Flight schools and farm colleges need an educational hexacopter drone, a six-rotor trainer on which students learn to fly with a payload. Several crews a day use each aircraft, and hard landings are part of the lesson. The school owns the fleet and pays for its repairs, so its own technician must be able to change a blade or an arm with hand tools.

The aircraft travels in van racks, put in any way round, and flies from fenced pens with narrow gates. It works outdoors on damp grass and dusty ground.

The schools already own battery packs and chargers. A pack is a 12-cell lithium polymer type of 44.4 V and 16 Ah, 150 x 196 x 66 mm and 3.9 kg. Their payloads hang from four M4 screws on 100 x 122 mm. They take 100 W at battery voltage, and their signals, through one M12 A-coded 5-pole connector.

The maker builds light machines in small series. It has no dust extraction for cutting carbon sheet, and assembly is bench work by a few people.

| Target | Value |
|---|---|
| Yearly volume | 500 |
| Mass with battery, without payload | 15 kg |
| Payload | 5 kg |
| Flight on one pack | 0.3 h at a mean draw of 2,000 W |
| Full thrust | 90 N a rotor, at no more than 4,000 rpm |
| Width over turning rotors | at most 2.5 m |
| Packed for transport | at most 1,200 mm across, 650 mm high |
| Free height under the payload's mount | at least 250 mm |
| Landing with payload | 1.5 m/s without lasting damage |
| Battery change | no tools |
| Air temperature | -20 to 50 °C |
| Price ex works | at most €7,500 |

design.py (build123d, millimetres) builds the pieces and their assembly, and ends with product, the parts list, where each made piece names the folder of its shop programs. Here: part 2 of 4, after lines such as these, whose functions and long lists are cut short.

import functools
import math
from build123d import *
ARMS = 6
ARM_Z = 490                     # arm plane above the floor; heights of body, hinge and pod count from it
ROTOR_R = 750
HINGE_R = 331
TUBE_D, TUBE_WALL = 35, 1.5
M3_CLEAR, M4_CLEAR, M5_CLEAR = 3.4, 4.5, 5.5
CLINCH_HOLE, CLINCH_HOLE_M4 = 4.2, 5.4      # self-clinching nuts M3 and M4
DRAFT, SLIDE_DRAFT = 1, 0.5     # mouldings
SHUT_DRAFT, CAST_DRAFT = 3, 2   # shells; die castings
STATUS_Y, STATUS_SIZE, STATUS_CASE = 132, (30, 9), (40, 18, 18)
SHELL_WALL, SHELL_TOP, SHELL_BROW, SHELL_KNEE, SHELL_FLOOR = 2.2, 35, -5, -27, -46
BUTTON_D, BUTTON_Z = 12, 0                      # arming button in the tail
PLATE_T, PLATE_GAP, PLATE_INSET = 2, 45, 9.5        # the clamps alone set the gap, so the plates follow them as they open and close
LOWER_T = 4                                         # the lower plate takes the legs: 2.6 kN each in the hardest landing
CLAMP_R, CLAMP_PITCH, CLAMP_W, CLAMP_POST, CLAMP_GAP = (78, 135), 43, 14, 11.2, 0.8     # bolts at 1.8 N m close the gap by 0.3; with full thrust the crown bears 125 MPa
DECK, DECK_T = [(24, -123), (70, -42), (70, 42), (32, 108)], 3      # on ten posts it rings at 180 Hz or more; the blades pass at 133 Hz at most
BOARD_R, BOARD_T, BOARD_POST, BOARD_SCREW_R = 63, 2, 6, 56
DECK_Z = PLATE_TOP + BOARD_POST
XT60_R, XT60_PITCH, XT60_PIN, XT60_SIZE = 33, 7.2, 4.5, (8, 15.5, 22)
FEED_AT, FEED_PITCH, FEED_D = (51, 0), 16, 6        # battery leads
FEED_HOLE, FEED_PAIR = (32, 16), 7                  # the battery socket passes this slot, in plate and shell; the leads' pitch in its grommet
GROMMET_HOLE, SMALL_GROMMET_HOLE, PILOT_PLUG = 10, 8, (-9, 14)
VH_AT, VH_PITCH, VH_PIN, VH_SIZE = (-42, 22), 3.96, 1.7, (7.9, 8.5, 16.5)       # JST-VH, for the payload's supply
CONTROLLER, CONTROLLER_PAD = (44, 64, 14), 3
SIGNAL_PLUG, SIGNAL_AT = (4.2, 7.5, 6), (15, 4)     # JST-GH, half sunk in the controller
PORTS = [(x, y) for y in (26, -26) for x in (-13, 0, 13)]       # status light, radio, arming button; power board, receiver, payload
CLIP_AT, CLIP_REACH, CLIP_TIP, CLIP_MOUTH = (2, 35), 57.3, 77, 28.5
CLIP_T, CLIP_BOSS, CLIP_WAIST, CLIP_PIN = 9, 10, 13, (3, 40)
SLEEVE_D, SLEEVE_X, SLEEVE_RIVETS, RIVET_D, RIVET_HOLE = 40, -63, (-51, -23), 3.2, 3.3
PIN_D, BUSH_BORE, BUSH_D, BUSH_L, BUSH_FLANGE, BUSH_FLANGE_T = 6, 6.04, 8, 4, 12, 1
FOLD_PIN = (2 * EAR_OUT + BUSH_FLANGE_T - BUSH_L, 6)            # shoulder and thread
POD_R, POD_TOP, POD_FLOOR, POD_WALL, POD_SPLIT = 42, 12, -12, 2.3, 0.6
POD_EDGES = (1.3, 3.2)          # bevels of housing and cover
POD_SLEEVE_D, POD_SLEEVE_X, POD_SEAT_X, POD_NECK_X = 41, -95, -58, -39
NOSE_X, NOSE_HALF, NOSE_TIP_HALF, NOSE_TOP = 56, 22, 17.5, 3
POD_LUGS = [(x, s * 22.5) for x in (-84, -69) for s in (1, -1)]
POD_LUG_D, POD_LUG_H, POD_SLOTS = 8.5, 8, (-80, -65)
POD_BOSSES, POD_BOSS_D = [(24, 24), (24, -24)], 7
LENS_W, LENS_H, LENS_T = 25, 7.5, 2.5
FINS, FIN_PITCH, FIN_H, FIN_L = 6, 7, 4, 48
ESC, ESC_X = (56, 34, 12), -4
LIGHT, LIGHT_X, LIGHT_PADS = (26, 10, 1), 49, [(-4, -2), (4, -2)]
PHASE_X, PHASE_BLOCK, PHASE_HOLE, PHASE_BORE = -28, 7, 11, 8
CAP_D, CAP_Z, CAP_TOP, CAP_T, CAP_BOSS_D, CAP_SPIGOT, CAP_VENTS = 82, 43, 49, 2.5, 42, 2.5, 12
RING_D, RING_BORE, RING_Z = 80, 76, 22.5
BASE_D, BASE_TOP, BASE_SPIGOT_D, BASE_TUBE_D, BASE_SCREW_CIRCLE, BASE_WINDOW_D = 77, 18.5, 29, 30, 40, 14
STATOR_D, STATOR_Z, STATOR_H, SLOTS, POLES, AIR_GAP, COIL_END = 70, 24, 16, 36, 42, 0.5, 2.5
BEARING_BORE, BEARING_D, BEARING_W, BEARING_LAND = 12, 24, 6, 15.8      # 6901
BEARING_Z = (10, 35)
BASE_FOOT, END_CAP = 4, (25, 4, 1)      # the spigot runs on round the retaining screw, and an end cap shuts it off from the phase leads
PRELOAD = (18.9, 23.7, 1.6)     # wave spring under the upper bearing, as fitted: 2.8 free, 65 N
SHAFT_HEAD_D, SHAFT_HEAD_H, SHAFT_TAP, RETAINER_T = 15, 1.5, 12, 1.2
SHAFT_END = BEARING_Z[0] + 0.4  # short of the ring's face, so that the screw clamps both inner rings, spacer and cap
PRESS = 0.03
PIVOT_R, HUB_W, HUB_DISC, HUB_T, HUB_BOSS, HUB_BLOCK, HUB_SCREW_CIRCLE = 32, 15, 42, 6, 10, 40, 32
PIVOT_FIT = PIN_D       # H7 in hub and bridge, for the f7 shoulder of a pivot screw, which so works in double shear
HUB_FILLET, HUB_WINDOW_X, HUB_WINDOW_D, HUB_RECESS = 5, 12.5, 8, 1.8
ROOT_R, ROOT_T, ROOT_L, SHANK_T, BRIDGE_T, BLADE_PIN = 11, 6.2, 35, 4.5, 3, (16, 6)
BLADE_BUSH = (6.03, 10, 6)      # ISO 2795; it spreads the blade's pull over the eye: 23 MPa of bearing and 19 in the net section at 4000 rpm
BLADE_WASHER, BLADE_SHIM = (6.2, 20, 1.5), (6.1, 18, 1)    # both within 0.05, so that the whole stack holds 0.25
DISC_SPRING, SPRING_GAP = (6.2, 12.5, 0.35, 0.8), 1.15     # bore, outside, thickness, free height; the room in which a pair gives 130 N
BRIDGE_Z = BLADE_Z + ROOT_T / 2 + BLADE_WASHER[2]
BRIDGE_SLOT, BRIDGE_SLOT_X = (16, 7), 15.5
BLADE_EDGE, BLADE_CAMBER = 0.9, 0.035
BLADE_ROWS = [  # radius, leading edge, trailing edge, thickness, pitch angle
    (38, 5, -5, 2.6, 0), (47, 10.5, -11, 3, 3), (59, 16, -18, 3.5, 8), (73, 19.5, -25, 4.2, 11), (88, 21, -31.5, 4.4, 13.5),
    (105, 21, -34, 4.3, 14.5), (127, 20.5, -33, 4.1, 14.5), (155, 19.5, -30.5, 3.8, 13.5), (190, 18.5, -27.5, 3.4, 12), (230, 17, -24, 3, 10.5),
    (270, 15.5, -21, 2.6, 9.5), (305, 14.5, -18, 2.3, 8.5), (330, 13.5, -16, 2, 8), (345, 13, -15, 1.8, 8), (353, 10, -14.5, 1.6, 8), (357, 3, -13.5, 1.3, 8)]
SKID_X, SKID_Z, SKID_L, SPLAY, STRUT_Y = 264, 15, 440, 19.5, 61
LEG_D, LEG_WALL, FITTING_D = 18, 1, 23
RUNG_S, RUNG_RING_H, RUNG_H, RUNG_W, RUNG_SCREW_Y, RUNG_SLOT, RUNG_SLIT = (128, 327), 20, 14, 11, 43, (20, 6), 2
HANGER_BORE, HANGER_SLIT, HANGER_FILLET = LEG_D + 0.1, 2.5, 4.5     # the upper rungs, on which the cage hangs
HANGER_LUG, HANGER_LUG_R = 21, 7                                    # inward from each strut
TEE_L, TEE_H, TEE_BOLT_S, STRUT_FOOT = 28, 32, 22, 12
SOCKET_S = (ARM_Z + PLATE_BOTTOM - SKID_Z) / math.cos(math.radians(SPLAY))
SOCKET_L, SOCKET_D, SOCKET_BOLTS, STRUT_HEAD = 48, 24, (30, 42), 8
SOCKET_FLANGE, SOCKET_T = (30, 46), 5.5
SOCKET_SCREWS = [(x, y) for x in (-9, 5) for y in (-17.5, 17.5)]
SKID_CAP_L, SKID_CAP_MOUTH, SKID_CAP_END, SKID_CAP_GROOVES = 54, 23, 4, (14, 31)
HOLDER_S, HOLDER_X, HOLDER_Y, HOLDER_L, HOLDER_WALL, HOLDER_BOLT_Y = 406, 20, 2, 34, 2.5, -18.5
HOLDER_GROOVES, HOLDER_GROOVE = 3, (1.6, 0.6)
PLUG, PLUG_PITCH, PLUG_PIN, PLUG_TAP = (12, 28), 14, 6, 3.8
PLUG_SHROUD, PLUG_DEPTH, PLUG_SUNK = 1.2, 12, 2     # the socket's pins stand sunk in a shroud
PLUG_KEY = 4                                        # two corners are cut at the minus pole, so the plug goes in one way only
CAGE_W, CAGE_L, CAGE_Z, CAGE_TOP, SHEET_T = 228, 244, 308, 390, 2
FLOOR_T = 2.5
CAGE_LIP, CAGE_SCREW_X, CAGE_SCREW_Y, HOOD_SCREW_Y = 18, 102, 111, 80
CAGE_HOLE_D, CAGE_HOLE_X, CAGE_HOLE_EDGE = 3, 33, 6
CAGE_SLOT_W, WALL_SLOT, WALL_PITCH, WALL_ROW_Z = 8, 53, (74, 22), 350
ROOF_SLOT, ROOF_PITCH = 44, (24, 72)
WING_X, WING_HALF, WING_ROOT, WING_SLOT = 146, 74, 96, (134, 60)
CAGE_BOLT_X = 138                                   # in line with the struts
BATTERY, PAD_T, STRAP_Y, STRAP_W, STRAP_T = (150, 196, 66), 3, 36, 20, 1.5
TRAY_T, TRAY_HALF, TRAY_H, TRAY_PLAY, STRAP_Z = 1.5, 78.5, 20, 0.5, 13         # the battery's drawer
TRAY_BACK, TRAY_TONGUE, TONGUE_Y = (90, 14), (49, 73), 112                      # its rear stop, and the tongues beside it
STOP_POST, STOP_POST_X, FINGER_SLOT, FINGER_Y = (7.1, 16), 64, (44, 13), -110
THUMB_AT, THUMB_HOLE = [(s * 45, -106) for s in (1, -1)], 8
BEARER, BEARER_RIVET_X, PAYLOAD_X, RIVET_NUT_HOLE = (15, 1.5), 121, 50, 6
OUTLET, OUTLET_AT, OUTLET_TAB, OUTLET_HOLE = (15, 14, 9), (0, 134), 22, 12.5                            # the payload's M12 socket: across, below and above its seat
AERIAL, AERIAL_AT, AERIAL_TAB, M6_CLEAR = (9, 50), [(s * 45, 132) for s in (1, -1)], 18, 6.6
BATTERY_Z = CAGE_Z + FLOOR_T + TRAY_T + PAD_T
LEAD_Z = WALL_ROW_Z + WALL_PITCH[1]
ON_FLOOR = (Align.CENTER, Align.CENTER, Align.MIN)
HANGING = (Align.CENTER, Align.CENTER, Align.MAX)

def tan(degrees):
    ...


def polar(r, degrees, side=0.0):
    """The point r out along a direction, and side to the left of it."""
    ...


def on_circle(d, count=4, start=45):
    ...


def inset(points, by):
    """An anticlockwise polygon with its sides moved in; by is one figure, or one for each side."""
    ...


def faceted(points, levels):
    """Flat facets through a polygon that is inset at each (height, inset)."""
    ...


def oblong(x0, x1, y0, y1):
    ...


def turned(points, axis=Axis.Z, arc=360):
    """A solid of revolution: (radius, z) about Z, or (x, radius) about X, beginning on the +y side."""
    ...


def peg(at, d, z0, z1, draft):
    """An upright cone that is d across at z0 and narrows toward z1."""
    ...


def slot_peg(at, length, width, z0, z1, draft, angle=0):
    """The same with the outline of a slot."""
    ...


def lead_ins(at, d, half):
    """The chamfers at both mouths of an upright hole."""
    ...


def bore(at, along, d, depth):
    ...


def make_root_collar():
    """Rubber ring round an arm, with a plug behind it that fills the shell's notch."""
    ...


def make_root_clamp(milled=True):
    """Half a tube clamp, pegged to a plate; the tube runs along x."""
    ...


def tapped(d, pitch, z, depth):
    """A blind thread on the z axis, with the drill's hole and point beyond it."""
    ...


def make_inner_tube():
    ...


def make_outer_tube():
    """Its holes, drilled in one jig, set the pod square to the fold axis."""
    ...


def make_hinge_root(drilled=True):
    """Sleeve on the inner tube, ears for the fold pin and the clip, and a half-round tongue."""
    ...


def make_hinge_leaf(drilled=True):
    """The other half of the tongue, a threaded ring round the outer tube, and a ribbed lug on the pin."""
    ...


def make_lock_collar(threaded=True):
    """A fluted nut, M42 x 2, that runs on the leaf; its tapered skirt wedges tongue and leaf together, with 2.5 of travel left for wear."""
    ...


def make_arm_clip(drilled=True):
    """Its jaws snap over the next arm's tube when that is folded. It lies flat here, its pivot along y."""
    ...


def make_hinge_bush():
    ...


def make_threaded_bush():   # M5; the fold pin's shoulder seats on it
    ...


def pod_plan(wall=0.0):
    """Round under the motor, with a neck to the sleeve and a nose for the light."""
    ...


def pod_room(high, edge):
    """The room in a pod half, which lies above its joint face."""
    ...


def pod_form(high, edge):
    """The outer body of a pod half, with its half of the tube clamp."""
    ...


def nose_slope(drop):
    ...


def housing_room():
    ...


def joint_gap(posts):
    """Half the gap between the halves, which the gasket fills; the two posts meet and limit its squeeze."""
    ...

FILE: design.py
def make_pod_housing(machined=True):
    """The upper half of the pod, which carries the motor."""
    with BuildPart() as housing:
        add(pod_form(POD_TOP, POD_EDGES[0]))
        add(nose_slope(0), mode=Mode.SUBTRACT)
        add(housing_room(), mode=Mode.SUBTRACT)
        add(joint_gap([peg(at, POD_BOSS_D - 0.6, 0, POD_TOP, -CAST_DRAFT) for at in POD_BOSSES]), mode=Mode.SUBTRACT)
        add([slot_peg((x, 0), 22, 2.4, 12, 22, -3, 90) for x in POD_SLOTS], mode=Mode.SUBTRACT)
        add(peg((PHASE_X, 0), PHASE_HOLE, POD_TOP - POD_WALL - 0.5, POD_TOP + 2, -3), mode=Mode.SUBTRACT)
        add([peg(at, M3_CLEAR, 0, POD_LUG_H, -CAST_DRAFT) for at in POD_LUGS], mode=Mode.SUBTRACT)
        if machined:
            Hole(BASE_SPIGOT_D / 2)
            with Locations(*on_circle(BASE_SCREW_CIRCLE)):
                Hole(M4_CLEAR / 2)
            add([tapped(3, 0.5, 0, 7).moved(Location(at)) for at in POD_BOSSES], mode=Mode.SUBTRACT)
    return housing.part


def cover_room():
    posts = [peg(at, POD_BOSS_D, 0, -POD_FLOOR, -CAST_DRAFT) for at in POD_BOSSES]
    props = [faceted(oblong(LIGHT_X - 4, LIGHT_X, y - 1.2, y + 1.2), [(4, 0.2), (-POD_FLOOR, 0)]) for y in (-10, 10)]       # behind the light board
    window = faceted(oblong(NOSE_X - POD_WALL - 1, NOSE_X + 1, -LENS_W / 2, LENS_W / 2), [(0, 0), (LENS_H + POD_SPLIT, 0.4)])
    return pod_room(-POD_FLOOR, POD_EDGES[1]).cut(*posts, *props).fuse(window)


def make_pod_cover(drilled=True):
    """The lower half, drawn upside down: it holds the speed controller and cools it with its fins."""
    with BuildPart() as cover:
        add(pod_form(-POD_FLOOR, POD_EDGES[1]))
        add([slot_peg((ESC_X, FIN_PITCH * (k - (FINS - 1) / 2)), FIN_L, 2.4, -POD_FLOOR - 0.5, -POD_FLOOR + FIN_H, 3) for k in range(FINS)])
        add(cover_room(), mode=Mode.SUBTRACT)
        add(joint_gap([peg(at, POD_BOSS_D, 0, -POD_FLOOR, -CAST_DRAFT) for at in POD_BOSSES]), mode=Mode.SUBTRACT)
        add([peg(at, M3_CLEAR, 0, -POD_FLOOR, -CAST_DRAFT) for at in POD_BOSSES], mode=Mode.SUBTRACT)
        if drilled:
            add([peg(at, 3, 0, POD_LUG_H, 0) for at in POD_LUGS], mode=Mode.SUBTRACT)        # M3
    return cover.part


def make_pod_gasket():
    with BuildPart() as gasket:
        with BuildSketch():
            add(pod_plan())
            add(pod_plan(3.2), mode=Mode.SUBTRACT)
            with Locations((POD_SEAT_X + 4, 0)):
                Rectangle(20, 2 * POD_R, align=(Align.MAX, Align.CENTER), mode=Mode.SUBTRACT)
        extrude(amount=2.5 * POD_SPLIT)
    return gasket.part


def make_lens():
    with BuildPart() as lens:
        with BuildSketch():
            Trapezoid(LENS_W - 0.25, LENS_H, 87, align=(Align.CENTER, Align.MIN))
        extrude(amount=LENS_T)
    return lens.part


def make_light_board():
    with BuildPart() as board:
        Box(*LIGHT, align=ON_FLOOR)
        with Locations(*LIGHT_PADS):
            Hole(1 / 2)
    return board.part


# ================================================================ motor and propeller
SEAT_R, FLOAT_R, LAND_R = BEARING_D / 2 - 0.005, BEARING_D / 2 + 0.01, BEARING_D / 2 - 2      # the lower bearing takes the lift in an M7 seat; the upper floats in H7
BASE_OUTSIDE = [(BASE_TUBE_D / 2 - 0.55, BEARING_Z[1] + BEARING_W), (BASE_TUBE_D / 2 - 0.05, BEARING_Z[1] + BEARING_W - 0.5), (BASE_TUBE_D / 2 - 0.05, STATOR_Z),
                (BASE_TUBE_D / 2 + 2, STATOR_Z), (BASE_TUBE_D / 2 + 2, BASE_TOP), (BASE_D / 2 - 1, BASE_TOP), (BASE_D / 2, BASE_TOP - 1), (BASE_D / 2, POD_TOP),
                (BASE_SPIGOT_D / 2 - 0.03, POD_TOP), (BASE_SPIGOT_D / 2 - 0.03, BASE_FOOT + 0.6), (BASE_SPIGOT_D / 2 - 0.6, BASE_FOOT)]
BASE_INSIDE = [(END_CAP[0] / 2 + 0.4, BASE_FOOT), (END_CAP[0] / 2, BASE_FOOT + 0.4), (END_CAP[0] / 2, BEARING_Z[0] - 0.5),
               (SEAT_R, BEARING_Z[0] + 0.4), (SEAT_R, BEARING_Z[0] + BEARING_W), (LAND_R, BEARING_Z[0] + BEARING_W),
               (LAND_R, BEARING_Z[1] - PRELOAD[2]), (FLOAT_R, BEARING_Z[1] - PRELOAD[2]), (FLOAT_R, BEARING_Z[1] + BEARING_W - 0.4), (FLOAT_R + 0.4, BEARING_Z[1] + BEARING_W)]


def make_motor_base():
    with BuildPart() as base:
        add(turned(BASE_OUTSIDE + BASE_INSIDE))
        with Locations(*on_circle(BASE_SCREW_CIRCLE)):
            Hole(4 / 2)     # M4
        with Locations(*on_circle(-2 * PHASE_X, start=0)):
            Hole(BASE_WINDOW_D / 2)
    return base.part


def make_stator():
    """36 teeth on a yoke, each with its coil."""
    r = STATOR_D / 2
    with BuildPart() as stator:
        with BuildSketch():
            Circle(r - 10)
            with PolarLocations(r - 5.6, SLOTS):
                Rectangle(11, 2.4)
            Circle(BASE_TUBE_D / 2, mode=Mode.SUBTRACT)
            with PolarLocations(19.8, 8):
                Circle(3, mode=Mode.SUBTRACT)
        extrude(amount=STATOR_H)
        with Locations((0, 0, STATOR_H / 2)), PolarLocations(r - 5.2, SLOTS):
            Box(7.4, 4, STATOR_H + 2 * COIL_END)
    return stator.part


def make_magnet_ring():
    with BuildPart() as magnets:
        with BuildSketch():
            Circle(RING_BORE / 2 - 0.04)
            Circle(STATOR_D / 2 + AIR_GAP, mode=Mode.SUBTRACT)
            with PolarLocations(STATOR_D / 2 + AIR_GAP, POLES):
                Rectangle(3.6, 0.8, mode=Mode.SUBTRACT)
        extrude(amount=STATOR_H)
    return magnets.part


RING_PROFILE = [(RING_BORE / 2, RING_Z), (RING_D / 2 - 0.4, RING_Z), (RING_D / 2, RING_Z + 0.4), (RING_D / 2, CAP_Z), (RING_BORE / 2 + 0.3, CAP_Z), (RING_BORE / 2, CAP_Z - 0.3)]


def make_rotor_ring():
    with BuildPart() as ring:
        add(turned(RING_PROFILE))
    return ring.part


CAP_NOSE_Z, CAP_LIP_Z = BEARING_Z[1] + BEARING_W, CAP_Z - CAP_SPIGOT
CAP_OUTSIDE = [(RING_BORE / 2 - 0.3, CAP_LIP_Z), (RING_BORE / 2 + PRESS, CAP_LIP_Z + 0.4), (RING_BORE / 2 + PRESS, CAP_Z), (CAP_D / 2, CAP_Z), (CAP_D / 2, CAP_TOP - 0.8), (CAP_D / 2 - 0.8, CAP_TOP)]
CAP_INSIDE = [(BEARING_BORE / 2 + 0.4, CAP_TOP), (BEARING_BORE / 2, CAP_TOP - 0.4), (BEARING_BORE / 2, CAP_NOSE_Z), (BEARING_LAND / 2 - 0.15, CAP_NOSE_Z), (BEARING_LAND / 2 - 0.15, CAP_Z),
              (CAP_BOSS_D / 2, CAP_Z), (CAP_BOSS_D / 2, CAP_TOP - CAP_T), (RING_BORE / 2 - 2, CAP_TOP - CAP_T), (RING_BORE / 2 - 2, CAP_LIP_Z)]


def cap_vent_places():
    return [((x, y, CAP_Z + 2), (-x, -y, 0)) for x, y in on_circle(CAP_D, CAP_VENTS, 15)]


def make_rotor_cap():
    with BuildPart() as cap:
        add(turned(CAP_OUTSIDE + CAP_INSIDE))
        with Locations(*on_circle(HUB_SCREW_CIRCLE)):
            Hole(4 / 2)     # M4
        add([bore(at, way, 2, 7) for at, way in cap_vent_places()], mode=Mode.SUBTRACT)      # they fling the cooling air out
    return cap.part


SHAFT_R = BEARING_BORE / 2
SHAFT_PROFILE = [(SHAFT_R - 0.5, SHAFT_END), (SHAFT_R, SHAFT_END + 0.5), (SHAFT_R, CAP_NOSE_Z), (SHAFT_R + PRESS / 2, CAP_NOSE_Z + 0.5), (SHAFT_R + PRESS / 2, CAP_TOP),
                 (SHAFT_HEAD_D / 2 - 0.03, CAP_TOP), (SHAFT_HEAD_D / 2 - 0.03, CAP_TOP + SHAFT_HEAD_H - 0.4), (SHAFT_HEAD_D / 2 - 0.4, CAP_TOP + SHAFT_HEAD_H)]


def make_rotor_shaft():
    with BuildPart() as shaft:
        add(turned([(0, SHAFT_END), *SHAFT_PROFILE, (0, CAP_TOP + SHAFT_HEAD_H)]))
        add(tapped(5, 0.8, SHAFT_END, SHAFT_TAP), mode=Mode.SUBTRACT)
    return shaft.part


DISTANCE_BORE, DISTANCE_D, DISTANCE_L = BEARING_BORE + 0.2, 15, BEARING_Z[1] - BEARING_Z[0] - BEARING_W


def make_bearing_spacer():
    with BuildPart() as spacer:
        Cylinder(DISTANCE_D / 2, DISTANCE_L, align=ON_FLOOR)
        Hole(DISTANCE_BORE / 2)
    return spacer.part


def hub_levels():
    """The hub's three outlines, each with the height that it reaches."""
    with BuildSketch() as foot:
        SlotCenterToCenter(2 * PIVOT_R, HUB_W)
        Circle(HUB_DISC / 2)
        fillet(foot.vertices().filter_by(lambda v: abs(v.Y) > 1 and abs(v.X) < HUB_DISC / 2), HUB_FILLET)
    with BuildSketch() as bar:
        SlotCenterToCenter(2 * PIVOT_R, HUB_W)
    with BuildSketch() as block:
        SlotOverall(HUB_BLOCK, HUB_W)
    return [(foot.sketch, HUB_T), (bar.sketch, HUB_BOSS), (block.sketch, BRIDGE_Z - CAP_TOP)]


HUB_COUNTERBORE = BLADE_PIN[0] - (BRIDGE_Z + BRIDGE_T - CAP_TOP - HUB_BOSS)
# Hub and bridge share a blade's pull, 1400 N at 4000 rpm: 175 MPa in the screw's shoulder and under 150 in its neck. It is tightened to 2.5 N m; its seat bears 4.2 kN.


def make_hub():
    with BuildPart() as hub:
        for outline, high in hub_levels():
            extrude(outline, amount=high)
        with Locations(*on_circle(HUB_SCREW_CIRCLE)):
            Hole(M4_CLEAR / 2)
        with Locations((HUB_WINDOW_X, 0), (-HUB_WINDOW_X, 0)):
            Hole(HUB_WINDOW_D / 2)
        with Locations((PIVOT_R, 0), (-PIVOT_R, 0)):
            Hole(5 / 2)     # M5
        with Locations((PIVOT_R, 0, HUB_BOSS), (-PIVOT_R, 0, HUB_BOSS)):
            Hole(PIVOT_FIT / 2, HUB_COUNTERBORE)
        add(tapped(4, 0.7, BRIDGE_Z - CAP_TOP, -8), mode=Mode.SUBTRACT)
        Cylinder(SHAFT_HEAD_D / 2, HUB_RECESS, align=ON_FLOOR, mode=Mode.SUBTRACT)
    return hub.part


def make_hub_bridge():
    with BuildPart() as bridge:
        with BuildSketch():
            SlotCenterToCenter(2 * PIVOT_R, HUB_W)
            with Locations((PIVOT_R, 0), (-PIVOT_R, 0)):
                Circle(PIVOT_FIT / 2, mode=Mode.SUBTRACT)
            with Locations((BRIDGE_SLOT_X, 0), (-BRIDGE_SLOT_X, 0)):
                SlotOverall(*BRIDGE_SLOT, mode=Mode.SUBTRACT)
            Circle(M4_CLEAR / 2, mode=Mode.SUBTRACT)
        extrude(amount=BRIDGE_T)
    return bridge.part


def aerofoil(row, side):
    """Points from the leading to the trailing edge, on the back (1), the camber line (0) or the face (-1)."""
    r, lead, trail, thick, pitch = row
    points = []
    for u in (0, 0.04, 0.14, 0.3, 0.5, 0.75, 1):
        y = lead + (trail - lead) * u
        camber = BLADE_CAMBER * (lead - trail) * 4 * u * (1 - u) * min(pitch / 6, 1)
        half = BLADE_EDGE / 2 + (thick - BLADE_EDGE) / 2 * 2.6 * math.sqrt(u) * (1 - u)
        points.append(Vector(r - PIVOT_R, y, y * tan(pitch) + camber + side * half - 0.4))
    return points


def blade_spline(points):
    return Edge.make_spline(points, parameters=[0, 0.1, 0.22, 0.38, 0.56, 0.78, 1])


@functools.cache
def make_blade_ccw():
    """It points along x from its pivot and runs toward +y. A pair lifts 26 N at 2150 rpm, and 90 N at 4000 rpm with 3.2 N m.
    Blades are paired within 0.1 g, and each propeller and motor bell is balanced to G6.3 by scraping."""
    sections = []
    for row in BLADE_ROWS:
        back, face = aerofoil(row, 1), aerofoil(row, -1)
        sections.append(Wire([blade_spline(back), Edge.make_line(back[-1], face[-1]), blade_spline(face), Edge.make_line(face[0], back[0])]))
    with BuildPart() as blade:
        with BuildSketch():
            Circle(ROOT_R)
            with Locations((ROOT_L - 3, 0)):
                Circle(3)
            nose = math.degrees(math.acos((ROOT_R - 3) / (ROOT_L - 3)))
            (ax, ay), (bx, by) = polar(ROOT_R, nose), polar(3, nose)
            Polygon((ax, -ay), (ROOT_L - 3 + bx, -by), (ROOT_L - 3 + bx, by), (ax, ay), align=None)
        extrude(amount=SHANK_T / 2, both=True)
        add(Solid.make_loft(sections))
        add([peg((0, 0), 2 * ROOT_R, s * SHANK_T / 2, s * ROOT_T / 2, 30) for s in (1, -1)])
        Hole(BLADE_BUSH[1] / 2 - PRESS)
    return blade.part


def make_blade_cw():        # every other rotor has the opposite hand, without which the aircraft can't hold its heading
    with BuildPart() as blade:
        add(make_blade_ccw().mirror(Plane.XZ))
    return blade.part


# ================================================================ legs; x is square to the leg's plane, z up the strut
UPRIGHT = Plane(origin=(0, 0, 0), x_dir=(math.cos(math.radians(SPLAY)), 0, -math.sin(math.radians(SPLAY))), z_dir=(math.sin(math.radians(SPLAY)), 0, math.cos(math.radians(SPLAY))))


def make_leg_socket(drilled=True):
    """A sleeve on a slanting flange, which lies against the lower plate."""
    w, l = SOCKET_FLANGE[0] * math.cos(math.radians(SPLAY)), SOCKET_FLANGE[1]
    with BuildPart() as socket:
        with BuildSketch(Plane.XY.offset(8)):
            RectangleRounded(w, l, 4)
        extrude(amount=-22, taper=1.5)
        split(bisect_by=UPRIGHT.offset(-SOCKET_T))
        add(peg((0, 0), SOCKET_D, -SOCKET_L, 8, -1))
        split(bisect_by=UPRIGHT, keep=Keep.BOTTOM)
        if drilled:
            Hole(LEG_D / 2 + 0.05)
            add([bore((0, -SOCKET_D, -s), (0, 1, 0), M3_CLEAR, 2 * SOCKET_D) for s in SOCKET_BOLTS], mode=Mode.SUBTRACT)
            add([bore(UPRIGHT.from_local_coords(at), -UPRIGHT.z_dir, 4, SOCKET_T + 1) for at in SOCKET_SCREWS], mode=Mode.SUBTRACT)     # M4
    return socket.part


def make_strut():
    with BuildPart() as strut:
        with BuildSketch(Plane.XY.offset(STRUT_FOOT)):
            Circle(LEG_D / 2)
            Circle(LEG_D / 2 - LEG_WALL, mode=Mode.SUBTRACT)
        extrude(amount=SOCKET_S - STRUT_HEAD - STRUT_FOOT)
        add([bore((0, -LEG_D, SOCKET_S - s), (0, 1, 0), M3_CLEAR, 2 * LEG_D) for s in SOCKET_BOLTS], mode=Mode.SUBTRACT)
        add(bore((-LEG_D, 0, TEE_BOLT_S), (1, 0, 0), M3_CLEAR, 2 * LEG_D), mode=Mode.SUBTRACT)
    return strut.part


def make_skid():
    with BuildPart() as skid:
        with BuildSketch(Plane.XZ):
            Circle(LEG_D / 2)
            Circle(LEG_D / 2 - LEG_WALL, mode=Mode.SUBTRACT)
        extrude(amount=SKID_L / 2, both=True)
        add([bore((-LEG_D, y, 0), (1, 0, 0), M3_CLEAR, 2 * LEG_D) for y in (-STRUT_Y, STRUT_Y)], mode=Mode.SUBTRACT)
    return skid.part


def tee_bores():
    seat = lambda z0: peg((0, 0), LEG_D + 0.1, z0, 70, -SLIDE_DRAFT)
    return seat(STRUT_FOOT), seat(0).rotate(Axis.X, -90), seat(0).rotate(Axis.X, 90)


def make_skid_tee(drilled=True):
    with BuildPart() as tee:
        Cylinder(FITTING_D / 2, TEE_L, rotation=(90, 0, 0))
        Cylinder(FITTING_D / 2 - 0.2, TEE_H, align=ON_FLOOR)
        add(tee_bores(), mode=Mode.SUBTRACT)
        if drilled:
            add([bore((-LEG_D, 0, s), (1, 0, 0), M3_CLEAR, 2 * LEG_D) for s in (0, TEE_BOLT_S)], mode=Mode.SUBTRACT)
    return tee.part


def rung_slots():
    with BuildSketch() as slots:
        with GridLocations(0, RUNG_SLOT[0] + 3.5, 1, 3):
            SlotOverall(*RUNG_SLOT, rotation=90)
    return slots.sketch


def make_rung(drilled=True):
    """A slotted bar with a slit ring at each end; a bolt across each slit closes the ring on its strut."""
    with BuildPart() as rung:
        with BuildSketch():
            Rectangle(RUNG_W, 2 * STRUT_Y)
            add(rung_slots(), mode=Mode.SUBTRACT)
        extrude(amount=RUNG_H / 2, both=True, taper=SLIDE_DRAFT)
        for y in (-STRUT_Y, STRUT_Y):
            add([peg((0, y), FITTING_D, 0, s * RUNG_RING_H / 2, DRAFT) for s in (1, -1)])
            add([peg((0, y), LEG_D - (not drilled), 0, s * RUNG_RING_H / 2, -DRAFT * (not drilled)) for s in (1, -1)], mode=Mode.SUBTRACT)
            add(lead_ins((0, y), LEG_D, RUNG_RING_H / 2), mode=Mode.SUBTRACT)
            slit = oblong(-RUNG_SLIT / 2, RUNG_SLIT / 2, *sorted((y, y / 2)))
            add(faceted(slit, [(-RUNG_RING_H / 2, -0.1), (0, 0), (RUNG_RING_H / 2, -0.1)]), mode=Mode.SUBTRACT)
        if drilled:
            add([bore((-RUNG_W, y, 0), (1, 0, 0), M3_CLEAR, 2 * RUNG_W) for y in (-RUNG_SCREW_Y, RUNG_SCREW_Y)], mode=Mode.SUBTRACT)
    return rung.part


HANGER_X = SKID_X - RUNG_S[1] * math.sin(math.radians(SPLAY))
HANGER_DROP = SKID_Z + RUNG_S[1] * math.cos(math.radians(SPLAY)) - CAGE_Z - FLOOR_T     # from its middle to the cage floor


def hanger_ends():
    """Each ring with its lug."""
    r = FITTING_D / 2
    angle = math.degrees(math.acos((HANGER_LUG_R - r) / HANGER_LUG))
    (ax, ay), (bx, by) = polar(r, angle), polar(HANGER_LUG_R, angle)
    with BuildSketch() as end:
        with BuildLine():
            ThreePointArc((ax, -ay), (r, 0), (ax, ay))
            ThreePointArc((bx - HANGER_LUG, -by), (-HANGER_LUG - HANGER_LUG_R, 0), (bx - HANGER_LUG, by))
            for s in (1, -1):
                Line((ax, s * ay), (bx - HANGER_LUG, s * by))
        make_face()
    return [end.sketch.moved(Location((0, y))) for y in (-STRUT_Y, STRUT_Y)]


def hanger_plan():
    with BuildSketch() as plan:
        Rectangle(RUNG_W, 2 * STRUT_Y)
        add(hanger_ends())
        fillet(plan.vertices().filter_by(lambda v: abs(abs(v.X) - RUNG_W / 2) < 0.01), HANGER_FILLET)
    return plan.sketch


def make_cage_hanger():
    """The upper rung. A lug in line with each strut is bolted flat on the cage floor and a bearer, which tie the legs together: 1 kN at each lug in a landing."""
    seat = UPRIGHT.offset(-HANGER_DROP)
    with BuildPart() as hanger:
        extrude(hanger_plan(), amount=RUNG_H / 2, both=True)
        for end in hanger_ends():
            extrude(end, amount=RUNG_RING_H / 2, dir=(0, 0, -1))
        with GridLocations(0, 2 * STRUT_Y, 1, 2):
            Cylinder(FITTING_D / 2, RUNG_RING_H / 2, align=ON_FLOOR)
            Hole(HANGER_BORE / 2)
        extrude(rung_slots(), amount=RUNG_H, both=True, mode=Mode.SUBTRACT)
        with GridLocations(0, 1.5 * STRUT_Y, 1, 2):
            Box(HANGER_SLIT, STRUT_Y / 2, RUNG_RING_H, mode=Mode.SUBTRACT)
        split(bisect_by=seat)
        for s in (1, -1):
            add([peg((0, s * STRUT_Y), HANGER_BORE + 1, z, 0.9 * z, 45) for z in (RUNG_RING_H / 2, -RUNG_RING_H / 2)], mode=Mode.SUBTRACT)
            add(bore((-RUNG_W, s * RUNG_SCREW_Y, 0), (1, 0, 0), M3_CLEAR, 2 * RUNG_W), mode=Mode.SUBTRACT)
            add(bore(seat.from_local_coords((CAGE_BOLT_X - HANGER_X, s * STRUT_Y)), seat.z_dir, 5, RUNG_H + 2), mode=Mode.SUBTRACT)      # M5
    return hanger.part


def make_skid_cap():
    """Its closed end lies at z = 0."""
    r = SKID_Z
    grooves = [p for z in SKID_CAP_GROOVES for p in ((r, z - 1.2), (r - 1, z), (r, z + 1.2))]
    with BuildPart() as cap:
        add(turned([(0, 0), (r, 0), *grooves, (r, SKID_CAP_GROOVES[1] + 4), (SKID_CAP_MOUTH / 2, SKID_CAP_L), (LEG_D / 2 - 0.2, SKID_CAP_L), (LEG_D / 2 - 0.2, SKID_CAP_END), (0, SKID_CAP_END)]))
        fillet(cap.edges().filter_by(GeomType.CIRCLE).sort_by(Axis.Z)[0], 6)
    return cap.part


def plug_outline(less=0.0):
    """The battery connector's section; its key is at +y."""
    x, y = (v / 2 for v in PLUG)
    with BuildSketch() as outline:
        Polygon(*inset([(-x, -y), (x, -y), (x, y - PLUG_KEY), (x - PLUG_KEY, y), (PLUG_KEY - x, y), (-x, y - PLUG_KEY)], less), align=None)
        fillet(outline.vertices(), 2 - less)
    return outline.sketch


def make_plug_holder():
    """A slit ring on the strut, with a grooved sleeve that takes the battery socket one way only."""
    w, h = (v + 2 * HOLDER_WALL for v in PLUG)
    with BuildPart() as holder:
        Cylinder(FITTING_D / 2 + 0.5, h)
        with Locations((0, HOLDER_BOLT_Y + 4, 0)):
            Box(RUNG_W, 16, h / 2)
        with BuildSketch(Plane.XZ.offset(-HOLDER_Y)), Locations((HOLDER_X, 0)):
            RectangleRounded(w + 1, h, 4)
            add(plug_outline(-0.1), mode=Mode.SUBTRACT)
        extrude(amount=HOLDER_L / 2, both=True)
        with Locations((HOLDER_X + (w + 1) / 2, HOLDER_Y, 0)), GridLocations(0, HOLDER_L / (HOLDER_GROOVES + 1), 1, HOLDER_GROOVES):
            Box(2 * HOLDER_GROOVE[1], HOLDER_GROOVE[0], h, mode=Mode.SUBTRACT)
        with Locations((FITTING_D / 2, 0, 0)):
            Box(4, 14, h - 8)
        Hole(LEG_D / 2)
        add(lead_ins((0, 0), LEG_D, h / 2), mode=Mode.SUBTRACT)
        Box(RUNG_SLIT, 2 * FITTING_D, h, align=(Align.CENTER, Align.MAX, Align.CENTER), mode=Mode.SUBTRACT)
        add(bore((-RUNG_W, HOLDER_BOLT_Y, 0), (1, 0, 0), M3_CLEAR, 1.5 * RUNG_W), mode=Mode.SUBTRACT)
        add(bore((HOLDER_X, HOLDER_Y, 0), (0, 0, -1), M3_CLEAR, h), mode=Mode.SUBTRACT)     # for the socket's screw
    return holder.part


# ================================================================ cage; z counts from its underside
CAGE_H = CAGE_TOP - CAGE_Z
PANEL_W = CAGE_W - 4 * SHEET_T - 1


def bent(plane, *corners, t=SHEET_T):
    """The section of a sheet whose middle runs through these corners; its bends have a radius of one thickness."""
    with BuildSketch(plane) as section:
        with BuildLine():
            FilletPolyline(*corners, radius=1.5 * t)
        trace(line_width=t)
    return section.sketch


HOOD_FOOT_X = TRAY_HALF + TRAY_PLAY     # the hood's feet guide the drawer


def cage_screw_points(*ys):
    return [(s * CAGE_SCREW_X, y) for y in ys for s in (1, -1)]


def bearer_points(x):
    return [(s * x, y) for y in (-STRUT_Y, STRUT_Y) for s in (1, -1)]

def floor_sketch():
    side = [(CAGE_W / 2, -CAGE_L / 2), (CAGE_W / 2, -WING_ROOT), (WING_X, -WING_HALF), (WING_X, WING_HALF), (CAGE_W / 2, WING_ROOT), (CAGE_W / 2, CAGE_L / 2)]
    with BuildSketch() as plan:
        Polygon(*side, *[(-x, -y) for x, y in side], align=None)
        fillet(plan.vertices(), 4)
        with Locations(*[(x, y - AERIAL_TAB / 2) for x, y in AERIAL_AT]):       # tabs for the aerials
            SlotOverall(2 * AERIAL_TAB, AERIAL_TAB, rotation=90)
        with Locations((OUTLET_AT[0], OUTLET_AT[1] - OUTLET_TAB / 2)):          # and for the payload's socket
            SlotOverall(2 * OUTLET_TAB, OUTLET_TAB, rotation=90)
        with Locations((0, -CAGE_L / 2)):       # room for the fingers that pull the drawer
            RectangleRounded(FINGER_SLOT[0] + 6, CAGE_L + 2 * FINGER_Y + FINGER_SLOT[1] + 4, 6, mode=Mode.SUBTRACT)
        with GridLocations(2 * WING_SLOT[0], 0, 2, 1):
            SlotOverall(WING_SLOT[1], CAGE_SLOT_W, rotation=90, mode=Mode.SUBTRACT)
        with GridLocations(*ROOF_PITCH, 5, 3):
            SlotOverall(ROOF_SLOT, CAGE_SLOT_W, rotation=90, mode=Mode.SUBTRACT)
        for points, d in ((cage_screw_points(CAGE_SCREW_Y, HOOD_SCREW_Y, -HOOD_SCREW_Y), M3_CLEAR), (THUMB_AT, THUMB_HOLE), (AERIAL_AT, M6_CLEAR), ([OUTLET_AT], OUTLET_HOLE),
                          (bearer_points(BEARER_RIVET_X), RIVET_HOLE), (bearer_points(CAGE_BOLT_X), M5_CLEAR)):
            with Locations(*points):
                Circle(d / 2, mode=Mode.SUBTRACT)
    return plan.sketch


def make_cage_floor():
    """A flat plate that carries the cage and, with the bearers, ties the two legs together."""
    with BuildPart() as floor:
        extrude(floor_sketch(), amount=FLOOR_T)
    return floor.part


def make_cage_bearer():
    """A box section under the floor, from wing to wing; the payload bolts to the two bearers by four M4 on 100 x 122."""
    side, wall = BEARER
    with BuildPart() as bearer:
        with BuildSketch(Plane.YZ):
            Rectangle(side, side)
            Rectangle(side - 2 * wall, side - 2 * wall, mode=Mode.SUBTRACT)
        extrude(amount=WING_X, both=True)
        for s in (1, -1):
            split(bisect_by=Plane(origin=(s * WING_X, 0, side / 2), z_dir=(-s, 0, 1)))
        add([peg((s * x, 0), d, side / 2 - wall, side / 2, 0) for x, d in ((BEARER_RIVET_X, RIVET_HOLE), (CAGE_BOLT_X, M5_CLEAR)) for s in (1, -1)], mode=Mode.SUBTRACT)
        add([peg((x, 0), RIVET_NUT_HOLE, -side / 2, 0, 0) for x in (PAYLOAD_X, -PAYLOAD_X)], mode=Mode.SUBTRACT)
    return bearer.part


def wall_slots(plane):
    with BuildSketch(plane) as slots:
        with Locations((0, WALL_ROW_Z - CAGE_Z)), GridLocations(*WALL_PITCH, 3, 3):
            SlotOverall(WALL_SLOT, CAGE_SLOT_W)
    return slots.sketch


def roof_openings(plane):
    with BuildSketch(plane) as openings:
        with GridLocations(*ROOF_PITCH, 7, 3):
            SlotOverall(ROOF_SLOT, CAGE_SLOT_W, rotation=90)
        with GridLocations(2 * CAGE_HOLE_X, CAGE_L - 2 * CAGE_HOLE_EDGE, 2, 2):
            Circle(CAGE_HOLE_D / 2)
    return openings.sketch


def make_cage_hood():
    """It fits either way round."""
    x, z0, z1 = (CAGE_W - SHEET_T) / 2, FLOOR_T + SHEET_T / 2, CAGE_H - SHEET_T / 2
    with BuildPart() as hood:
        extrude(bent(Plane.XZ, (HOOD_FOOT_X, z0), (x, z0), (x, z1), (-x, z1), (-x, z0), (-HOOD_FOOT_X, z0)), amount=CAGE_L / 2, both=True)
        extrude(wall_slots(Plane.YZ), amount=CAGE_W, both=True, mode=Mode.SUBTRACT)
        extrude(roof_openings(Plane.XY.offset(CAGE_H)), amount=-SHEET_T, mode=Mode.SUBTRACT)
        with Locations(*cage_screw_points(CAGE_SCREW_Y, -CAGE_SCREW_Y)):
            Hole(M3_CLEAR / 2)
        add([peg(at, CLINCH_HOLE, 0, FLOOR_T + SHEET_T, 0) for at in cage_screw_points(HOOD_SCREW_Y, -HOOD_SCREW_Y)], mode=Mode.SUBTRACT)
    return hood.part


PANEL_Z = (FLOOR_T + 1.5 * SHEET_T, CAGE_H - 1.5 * SHEET_T)      # the middles of its lips


def make_cage_panel():
    """The cage's back, between the hood's feet and its roof; the drawer's tongues slide under its lower lip."""
    y, (z0, z1) = -(CAGE_L - SHEET_T) / 2, PANEL_Z
    lip = CAGE_LIP - CAGE_L / 2
    with BuildPart() as panel:
        extrude(bent(Plane.YZ, (lip, z0), (y, z0), (y, z1), (lip, z1)), amount=PANEL_W / 2, both=True)
        extrude(wall_slots(Plane.XZ), amount=CAGE_L, mode=Mode.SUBTRACT)
        with Locations(*cage_screw_points(-CAGE_SCREW_Y)):
            Hole(CLINCH_HOLE / 2)
    return panel.part


TRAY_MID, TRAY_FLAT = FLOOR_T + TRAY_T / 2, TRAY_HALF - 2 * TRAY_T       # the middle of its sheet; half the width between its bends
TRAY_SIDE_Y = BATTERY[1] / 2 - 6
TRAY_BACK_Y, DOOR_Y = BATTERY[1] / 2 + PAD_T + TRAY_T / 2, -(CAGE_L + TRAY_T) / 2      # the middles of the rear stop and the door
DOOR_FOOT = FLOOR_T + 2 * TRAY_T + 2
STOP_POSTS = [(s * STOP_POST_X, -(BATTERY[1] + STOP_POST[0]) / 2 - PAD_T) for s in (1, -1)]


def tray_plan():
    """The drawer's bottom between its bends, with two tongues that are tapered to find the opening."""
    (x0, x1), back = TRAY_TONGUE, TRAY_BACK_Y - 1.5 * TRAY_T
    side = [(TRAY_FLAT - 3, -CAGE_L / 2 + TRAY_T), (TRAY_FLAT - 3, -TRAY_SIDE_Y - 3), (TRAY_FLAT, -TRAY_SIDE_Y), (TRAY_FLAT, TRAY_SIDE_Y), (x1, TRAY_SIDE_Y + 3), (x1 - 8, TONGUE_Y),
            (x0, TONGUE_Y), (x0, back - 3), (TRAY_BACK[0] / 2, back - 3), (TRAY_BACK[0] / 2, back)]
    with BuildSketch() as plan:
        Polygon(*side, *[(-x, y) for x, y in reversed(side)], align=None)
        with GridLocations(*ROOF_PITCH, 5, 2):
            SlotOverall(ROOF_SLOT + 12, CAGE_SLOT_W + 6, rotation=90, mode=Mode.SUBTRACT)
        with Locations((0, FINGER_Y)):
            SlotOverall(*FINGER_SLOT, mode=Mode.SUBTRACT)
        with Locations(*THUMB_AT, *STOP_POSTS):
            Circle(CLINCH_HOLE_M4 / 2, mode=Mode.SUBTRACT)
    return plan.sketch


def door_sketch(plane):
    """The door above its bend; it stops against the hood's front edge."""
    with BuildSketch(plane) as door:
        with Locations((0, DOOR_FOOT)):
            RectangleRounded(CAGE_W, CAGE_H - DOOR_FOOT, 2, align=(Align.CENTER, Align.MIN))
        add(wall_slots(Plane.XY), mode=Mode.SUBTRACT)
        with Locations((CAGE_W / 2, LEAD_Z - CAGE_Z)):      # one slot is open at its end, so that the pack comes off the drawer with its leads
            Rectangle(CAGE_W - 2 * WALL_PITCH[0], CAGE_SLOT_W, mode=Mode.SUBTRACT)
        with Locations((CAGE_HOLE_X, CAGE_H - CAGE_HOLE_EDGE + 2), (-CAGE_HOLE_X, CAGE_H - CAGE_HOLE_EDGE + 2)):
            Circle(CAGE_HOLE_D / 2, mode=Mode.SUBTRACT)
    return door.sketch


def make_battery_drawer():
    """Its front is the cage's door. The pack is strapped to it on the bench."""
    with BuildPart() as drawer:
        extrude(Plane.XY.offset(FLOOR_T) * tray_plan(), amount=TRAY_T)
        for s in (1, -1):
            x = s * (TRAY_HALF - TRAY_T / 2)
            extrude(bent(Plane.XZ, (s * (TRAY_FLAT - 1), TRAY_MID), (x, TRAY_MID), (x, FLOOR_T + TRAY_H), t=TRAY_T), amount=TRAY_SIDE_Y, both=True)
        with BuildSketch(Plane.YZ), Locations((STRAP_Y, STRAP_Z), (-STRAP_Y, STRAP_Z)):
            SlotOverall(STRAP_W + 6, 4)
        extrude(amount=TRAY_HALF, both=True, mode=Mode.SUBTRACT)
        extrude(bent(Plane.YZ, (TRAY_BACK_Y - 4, TRAY_MID), (TRAY_BACK_Y, TRAY_MID), (TRAY_BACK_Y, FLOOR_T + TRAY_BACK[1]), t=TRAY_T), amount=TRAY_BACK[0] / 2, both=True)
        extrude(bent(Plane.YZ, (DOOR_Y + 4, TRAY_MID), (DOOR_Y, TRAY_MID), (DOOR_Y, DOOR_FOOT + 1), t=TRAY_T), amount=TRAY_FLAT - 3, both=True)
        extrude(door_sketch(Plane.XZ.offset(CAGE_L / 2)), amount=TRAY_T)
    return drawer.part


def make_battery_pad():
    with BuildPart() as pad:
        with BuildSketch():
            RectangleRounded(BATTERY[0] - 10, BATTERY[1] - 10, 8)
        extrude(amount=PAD_T)
    return pad.part


# ================================================================ bought parts
def make_screw(d, length, head_d, head_h, key, button=False, shoulder=0):
    """Socket screw; a shoulder screw has a plain 6 mm shank above its thread."""
    with BuildPart() as screw:
        Cylinder(head_d / 2, head_h, align=ON_FLOOR)
        top = screw.edges().sort_by(Axis.Z)[-1]
        fillet(top, head_h * 0.8) if button else chamfer(top, head_h / 10)
        Cylinder(d / 2, length + shoulder, align=HANGING)
        if shoulder:
            Cylinder(PIN_D / 2 - 0.01, shoulder, align=HANGING)
        with BuildSketch(Plane.XY.offset(head_h)):
            RegularPolygon(key / 2, 6, major_radius=False)
        extrude(amount=-head_h * 0.55, mode=Mode.SUBTRACT)
    return screw.part


def make_cap_screw(d, length):
    return make_screw(d, length, *{3: (5.5, 3, 2.5), 4: (7, 4, 3), 5: (8.5, 5, 4)}[d])


def make_button_screw(d, length):
    return make_screw(d, length, *{3: (5.7, 1.65, 2), 4: (7.6, 2.2, 2.5), 5: (9.5, 2.75, 3)}[d], button=True)


def make_shoulder_screw(shoulder, thread):      # precision shoulder screw, 6 mm on M5
    return make_screw(5, thread, 10, 4.5, 3, shoulder=shoulder)


def make_lock_nut(d):
    flats, hexagon, high = {3: (5.5, 2.4, 4), 4: (7, 3.2, 5)}[d]
    with BuildPart() as nut:
        with BuildSketch():
            RegularPolygon(flats / 2, 6, major_radius=False)
        extrude(amount=hexagon)
        Cylinder(flats * 0.47, high, align=ON_FLOOR)
        Hole(d / 2)
    return nut.part


def make_clinch_nut(d=3):
    outside, high, hole = {3: (6.3, 1.5, CLINCH_HOLE), 4: (7.9, 2, CLINCH_HOLE_M4)}[d]
    with BuildPart() as nut:
        Cylinder(outside / 2, high, align=ON_FLOOR)
        Cylinder(hole / 2, 0.9, align=HANGING)
        Hole(d / 2)
    return nut.part


def make_stop_post():
    """Self-clinching, flush under the sheet."""
    with BuildPart() as post:
        Cylinder(STOP_POST[0] / 2, STOP_POST[1], align=ON_FLOOR)
        chamfer(post.edges().sort_by(Axis.Z)[-1], 1)
        Cylinder(CLINCH_HOLE_M4 / 2 + PRESS / 2, TRAY_T - 0.1, align=HANGING)
    return post.part


def make_rivet_nut():
    """As set; M4."""
    r, wall = RIVET_NUT_HOLE / 2, BEARER[1]
    with BuildPart() as nut:
        add(turned([(2, -0.8), (4.5, -0.8), (4.5, 0), (r, 0), (r, wall), (r + 1, wall + 0.1), (r + 1, wall + 1), (r, wall + 1.6), (r, 8), (2, 8)]))
    return nut.part


FERRULE_H, THUMB_L = 4, 12


def make_thumb_ferrule():
    with BuildPart() as ferrule:
        Cylinder(THUMB_HOLE / 2 + 1.5, FERRULE_H, align=ON_FLOOR)
        Cylinder(THUMB_HOLE / 2 + PRESS / 2, FLOOR_T - 0.2, align=HANGING)
        Hole(4.2 / 2)
    return ferrule.part


def make_thumb_screw():
    """M4, captive in its ferrule, where a spring locks it when tight and draws it back when undone."""
    with BuildPart() as screw:
        Cylinder(14 / 2, 6, align=ON_FLOOR)
        chamfer(screw.edges().sort_by(Axis.Z)[-1], 0.6)
        with PolarLocations(7.4, 12):
            Hole(1)
        Cylinder(4 / 2, THUMB_L, align=HANGING)
    return screw.part


def make_thin_nut(d, flats, high):
    with BuildPart() as nut:
        with BuildSketch():
            RegularPolygon(flats / 2, 6, major_radius=False)
        extrude(amount=high)
        Hole(d / 2)
    return nut.part


def make_payload_socket():
    """IEC 61076-2-101, M12, A-coded: five sunk contacts in a keyed insert; it hangs from a stud, through which its leads leave."""
    d, below, above = OUTLET
    with BuildPart() as socket:
        Cylinder(d / 2, below, align=HANGING)
        Cylinder(12 / 2, above, align=ON_FLOOR)
        with BuildSketch(Plane.XY.offset(-below)):
            Circle(12 / 2)
            Circle(8.2 / 2, mode=Mode.SUBTRACT)
            with Locations((4, 0)):
                Circle(0.8)
            with Locations((0, 0), *on_circle(5)):
                Circle(1.1 / 2)
        extrude(amount=8, mode=Mode.SUBTRACT)
    return socket.part


def make_end_cap():
    d, high, t = END_CAP
    r = d / 2 + 0.1
    with BuildPart() as cap:
        add(turned([(0, 0), (r - 0.4, 0), (r, 0.4), (r, high - 0.6), (r - 0.4, high), (r - 1.5, high), (r - 1.5, t), (0, t)]))
    return cap.part


def make_aerial():
    """A sleeve dipole that hangs from an M6 stud; its lead leaves through the stud."""
    d, long = AERIAL
    with BuildPart() as aerial:
        Cylinder(d / 2, long, align=HANGING)
        fillet(aerial.edges().sort_by(Axis.Z)[0], 3)
        Cylinder(d / 2 + 1, 4, align=HANGING)
        Cylinder(6 / 2, 8, align=ON_FLOOR)
    return aerial.part


def make_arming_button():
    r = BUTTON_D / 2
    with BuildPart() as button:
        add(turned([(0, -16), (r - 0.5, -16), (r - 0.5, -7), (r + 0.4, -SHELL_WALL - 0.4), (r + 0.4, -SHELL_WALL), (r - 0.05, -SHELL_WALL), (r - 0.05, 0),
                    (r + 1.5, 0), (r + 1.5, 1.5), (r - 1.5, 2), (r - 1.5, 3), (0, 3.5)]))
    return button.part


def make_dowel(d, length):
    with BuildPart() as dowel:
        Cylinder(d / 2, length, align=ON_FLOOR)
        chamfer(dowel.edges().filter_by(GeomType.CIRCLE), 0.3)
    return dowel.part


def make_blind_rivet():
    """As set, through sleeve and tube."""
    r, grip = RIVET_D / 2, (SLEEVE_D - TUBE_D) / 2 + TUBE_WALL
    with BuildPart() as rivet:
        add(turned([(0, -grip - 2), (r, -grip - 2), (r + 0.7, -grip - 1), (r + 0.6, -grip - 0.15), (r, -grip - 0.05), (r, 0), (2 * r, 0), (2 * r - 0.3, 0.6), (1, 1.1), (1, 0.3), (0, 0.3)]))
    return rivet.part


def make_grooved_pin(d, length):
    """The grooves raise its middle third."""
    with BuildPart() as pin:
        Cylinder(d / 2, length)
        chamfer(pin.edges().filter_by(GeomType.CIRCLE), 0.3)
        Cylinder(d / 2 + PRESS, length / 3)
    return pin.part


def make_ring(inside, outside, high):
    """Washers, posts and bearing rings."""
    with BuildPart() as ring:
        Cylinder(outside / 2, high, align=ON_FLOOR)
        Hole(inside / 2)
    return ring.part


def make_disc_spring():
    inside, outside, t, free = DISC_SPRING
    with BuildPart() as spring:
        add(turned([(outside / 2, 0), (outside / 2, t), (inside / 2, free), (inside / 2, free - t)]))
    return spring.part


def make_wave_spring(t=0.25):
    """One turn of strip with three waves and a gap, as fitted."""
    inside, outside, high = PRELOAD
    sections = []
    for angle in range(5, 360, 10):
        z = (high - t) * (1 + math.cos(math.radians(3 * angle - 15))) / 2
        sections.append(Wire.make_polygon([(*polar(r, angle), z + up) for r, up in oblong(inside / 2, outside / 2, 0, t)]))
    with BuildPart() as spring:
        add(Solid.make_loft(sections))
    return spring.part


def make_case(size, radius=2):
    with BuildPart() as case:
        with BuildSketch():
            RectangleRounded(*size[:2], radius)
        extrude(amount=size[2])
        chamfer(case.edges().group_by(Axis.Z)[-1], min(size[2] / 4, radius / 2))
    return case.part


def make_flight_controller():
    with BuildPart() as controller:
        add(make_case(CONTROLLER, 4))
        with PolarLocations(0, ARMS), Locations((*SIGNAL_AT, CONTROLLER[2])):
            Box(*SIGNAL_PLUG, mode=Mode.SUBTRACT)
        with Locations(*[(x, y, CONTROLLER[2]) for x, y in PORTS]):
            Box(*SIGNAL_PLUG, mode=Mode.SUBTRACT)
    return controller.part


def make_signal_plug():
    with BuildPart() as plug:
        Box(SIGNAL_PLUG[0] + PRESS, *SIGNAL_PLUG[1:])
    return plug.part


def make_speed_controller():
    """Heat spreader and potted board, with two capacitors and a block of three bullet sockets on it."""
    l, w, h = ESC
    with BuildPart() as esc:
        add(make_case((l, w, h - 5)))
        with Locations((l / 2 - 13, 0, h - 5)), GridLocations(0, w - 12, 1, 2):
            Cylinder(5, 20, rotation=(0, 90, 0))
        with Locations((l / 2 - PHASE_BLOCK / 2 - 1, 0, 0)):
            Box(PHASE_BLOCK, 14, h, align=ON_FLOOR)
    return esc.part


def make_arm_plug():        # XT60, mated: its pins stand 7.2 apart
    with BuildPart() as plug:
        with BuildSketch() as plan:
            Rectangle(*XT60_SIZE[:2])
            chamfer(plan.vertices().group_by(Axis.Y)[0], 2.5)
        extrude(amount=XT60_SIZE[2])
        with GridLocations(0, XT60_PITCH, 1, 2):
            Cylinder(XT60_PIN / 2 - 0.15, BOARD_T + 1.5, align=HANGING)
    return plug.part


def make_payload_plug():    # JST-VH, mated
    with BuildPart() as plug:
        Box(*VH_SIZE, align=ON_FLOOR)
        with Locations((0, VH_SIZE[1] / 2, 4)):
            Box(VH_PITCH, 3, VH_SIZE[2] - 6, align=ON_FLOOR)       # latch
        with GridLocations(VH_PITCH, 0, 2, 1):
            Cylinder(VH_PIN / 2 - 0.1, BOARD_T + 1.5, align=HANGING)
    return plug.part


def make_battery_socket(length):
    """Its mouth lies at z = 0; a reversed plug stops at the shroud, short of the pins."""
    with BuildPart() as socket:
        extrude(plug_outline(), amount=length, dir=(0, 0, -1))
        extrude(plug_outline(PLUG_SHROUD), amount=PLUG_DEPTH, dir=(0, 0, -1), mode=Mode.SUBTRACT)
        with Locations((0, 0, -PLUG_SUNK)), GridLocations(0, PLUG_PITCH, 1, 2):
            Cylinder(PLUG_PIN / 2 + PRESS / 2, PLUG_DEPTH, align=HANGING)
        add(bore((0, -PLUG[1] / 2, -HOLDER_L / 2), (0, 1, 0), 3, PLUG_TAP + 1), mode=Mode.SUBTRACT)      # an M3 insert for mounting
    return socket.part


def make_battery_plug(length):
    """A grip, and a keyed nose with two sunk contacts."""
    with BuildPart() as plug:
        extrude(plug_outline(), amount=length, dir=(0, 0, 1))
        extrude(plug_outline(PLUG_SHROUD + 0.15), amount=PLUG_DEPTH - 0.3, dir=(0, 0, -1))
        chamfer(plug.edges().group_by(Axis.Z)[0], 0.4)
        with GridLocations(0, PLUG_PITCH, 1, 2):
            Cylinder(PLUG_PIN / 2, PLUG_DEPTH, align=HANGING, mode=Mode.SUBTRACT)
    return plug.part


def make_grommet(collar, hole=GROMMET_HOLE, t=SHELL_WALL, inside=FEED_D):
    r = hole / 2
    with BuildPart() as grommet:
        add(turned([(inside / 2, -collar), (r + 1.4, -collar), (r + 1.4, 0), (r, 0), (r, t), (r + 0.8, t), (r, t + 1.5), (inside / 2, t + 1.5)]))
    return grommet.part


def make_feed_grommet():
    """Oval, and slit to go round the two battery leads."""
    long, wide = FEED_HOLE
    with BuildPart() as grommet:
        add([slot_peg((0, 0), long + 3, wide + 3, 0, -1.5, 0, 90), slot_peg((0, 0), long, wide, 0, SHELL_WALL, 0, 90),
             slot_peg((0, 0), long + 1.6, wide + 1.6, SHELL_WALL, SHELL_WALL + 1.5, 28, 90)])
        with GridLocations(0, FEED_PAIR, 1, 2):
            Hole(FEED_D / 2)
    return grommet.part


def make_status_light():
    with BuildPart() as light:
        add(make_case(STATUS_CASE, 1))
        with BuildSketch():
            SlotOverall(STATUS_SIZE[0] - 1, STATUS_SIZE[1] - 1)
        extrude(amount=STATUS_CASE[2] + 9)
    return light.part


def make_strap():
    """Over the pack, out through a slot in each side of the drawer, and back up on itself."""
    x, top, t, rim = BATTERY[0] / 2, BATTERY_Z - CAGE_Z + BATTERY[2], STRAP_T, FLOOR_T + TRAY_H
    side = [(x, top), (x, STRAP_Z + 2 - t), (TRAY_HALF + t, STRAP_Z + 2 - t), (TRAY_HALF + t, rim + 20), (TRAY_HALF, rim + 20), (TRAY_HALF, STRAP_Z + 2), (x + t, STRAP_Z + 2), (x + t, top + t)]
    with BuildPart() as strap:
        with BuildSketch(Plane.XZ):
            Polygon(*side, *[(-a, z) for a, z in reversed(side)], align=None)
        extrude(amount=STRAP_W / 2, both=True)
    return strap.part


if __name__ == "__main__":
    # ------------------------------------------------------------ places
    body = Pos(0, 0, ARM_Z)
    arms = [body * Rot(0, 0, 60 * k) for k in range(ARMS)]
    hinges = [arm * Pos(HINGE_R, 0, 0) for arm in arms]
    pods = [arm * Pos(ROTOR_R, 0, 0) for arm in arms]
    hubs = [pod * Rot(0, 0, 90) for pod in pods]
    roots = [hub * Rot(0, 0, a) * Pos(PIVOT_R, 0, 0) for hub in hubs for a in (0, 180)]
    legs = [Rot(0, 0, a) * Pos(SKID_X, 0, SKID_Z) * Rot(0, -SPLAY, 0) for a in (0, 180)]
    struts = [leg * Pos(0, y, 0) for leg in legs for y in (-STRUT_Y, STRUT_Y)]
    rungs = [leg * Pos(0, 0, s) for s in RUNG_S for leg in legs]
    holder = struts[0] * Pos(0, 0, HOLDER_S)
    mouth = holder * Pos(HOLDER_X, HOLDER_Y - HOLDER_L / 2, 0)
    cage = Pos(0, 0, CAGE_Z)
    FLIP, TO_X, FROM_X, TO_Y, FROM_Y = Rot(180, 0, 0), Rot(0, 90, 0), Rot(0, -90, 0), Rot(-90, 0, 0), Rot(90, 0, 0)      # where a piece's z points
    clips = [hinge * Pos(*CLIP_AT, 0) * FROM_Y for hinge in hinges]
    socket_r = lambda s: SOCKET_D / 2 + (SOCKET_L - s) * tan(1)
    tee_seats = ((0, FITTING_D / 2), (TEE_BOLT_S, FITTING_D / 2 - 0.2))
    rung_bolts = [rung * Pos(0, y, 0) for rung in rungs for y in (-RUNG_SCREW_Y, RUNG_SCREW_Y)]
    clamps = [arm * turn * Pos(r, 0, -PLATE_GAP / 2) for turn in (Rot(0, 0, 0), FLIP) for arm in arms for r in CLAMP_R]      # the lower halves first
    bearers = [cage * Pos(0, y, -BEARER[0] / 2) for y in (-STRUT_Y, STRUT_Y)]
    DECK_TOP, BRIDGE_TOP = DECK_Z + DECK_T, BRIDGE_Z + BRIDGE_T
    CONTROLLER_TOP, SOCKET_LONG, PLUG_LONG = DECK_TOP + CONTROLLER_PAD + CONTROLLER[2], HOLDER_L + 10, 14

    # ------------------------------------------------------------ pieces that are used more than once
    clamp, root_collar, inner_tube, outer_tube = make_root_clamp(), make_root_collar(), make_inner_tube(), make_outer_tube()
    hinge_root, hinge_leaf, lock_collar, arm_clip, bush = make_hinge_root(), make_hinge_leaf(), make_lock_collar(), make_arm_clip(), make_hinge_bush()
    housing, cover, pod_gasket, lens, light_board, esc = make_pod_housing(), make_pod_cover(), make_pod_gasket(), make_lens(), make_light_board(), make_speed_controller()
    motor_base, stator, magnets, ring, cap, shaft = make_motor_base(), make_stator(), make_magnet_ring(), make_rotor_ring(), make_rotor_cap(), make_rotor_shaft()
    hub, bridge, blade_ccw, blade_cw = make_hub(), make_hub_bridge(), make_blade_ccw(), make_blade_cw()
    socket, strut, skid, tee, rung, hanger, skid_cap = make_leg_socket(), make_strut(), make_skid(), make_skid_tee(), make_rung(), make_cage_hanger(), make_skid_cap()
    outer_race, inner_race = make_ring(BEARING_LAND + 0.4, BEARING_D, BEARING_W), make_ring(BEARING_BORE, BEARING_LAND, BEARING_W)
    m3x6, m3x8, m3x10, m3x16b, m3x30 = (make_button_screw(3, length) for length in (6, 8, 10, 16, 30))
    m4x8, m4x10, m5x10 = (make_button_screw(*size) for size in ((4, 8), (4, 10), (5, 10)))
    m3x16, m4x12, m4x55, m5x16 = (make_cap_screw(*size) for size in ((3, 16), (4, 12), (4, 55), (5, 16)))
    nut3, nut4, clinch_nut, rivet = make_lock_nut(3), make_clinch_nut(4), make_clinch_nut(), make_blind_rivet()
    fold_pin, blade_pin = make_shoulder_screw(*FOLD_PIN), make_shoulder_screw(*BLADE_PIN)
    threaded_bush, clip_pin, signal_plug = make_threaded_bush(), make_grooved_pin(*CLIP_PIN), make_signal_plug()
    post, retainer, blade_washer = make_ring(3.2, 7, BOARD_POST), make_ring(5.3, 15, RETAINER_T), make_ring(*BLADE_WASHER)
    sleeve_grommet = make_grommet(BASE_TOP - POD_TOP + 0.5, PHASE_HOLE, inside=PHASE_BORE)
    door_grommet = make_grommet(1.5, CAGE_SLOT_W, TRAY_T)
    upper_grommet, lower_grommet = (make_grommet(1.5, SMALL_GROMMET_HOLE, t) for t in (PLATE_T, LOWER_T))
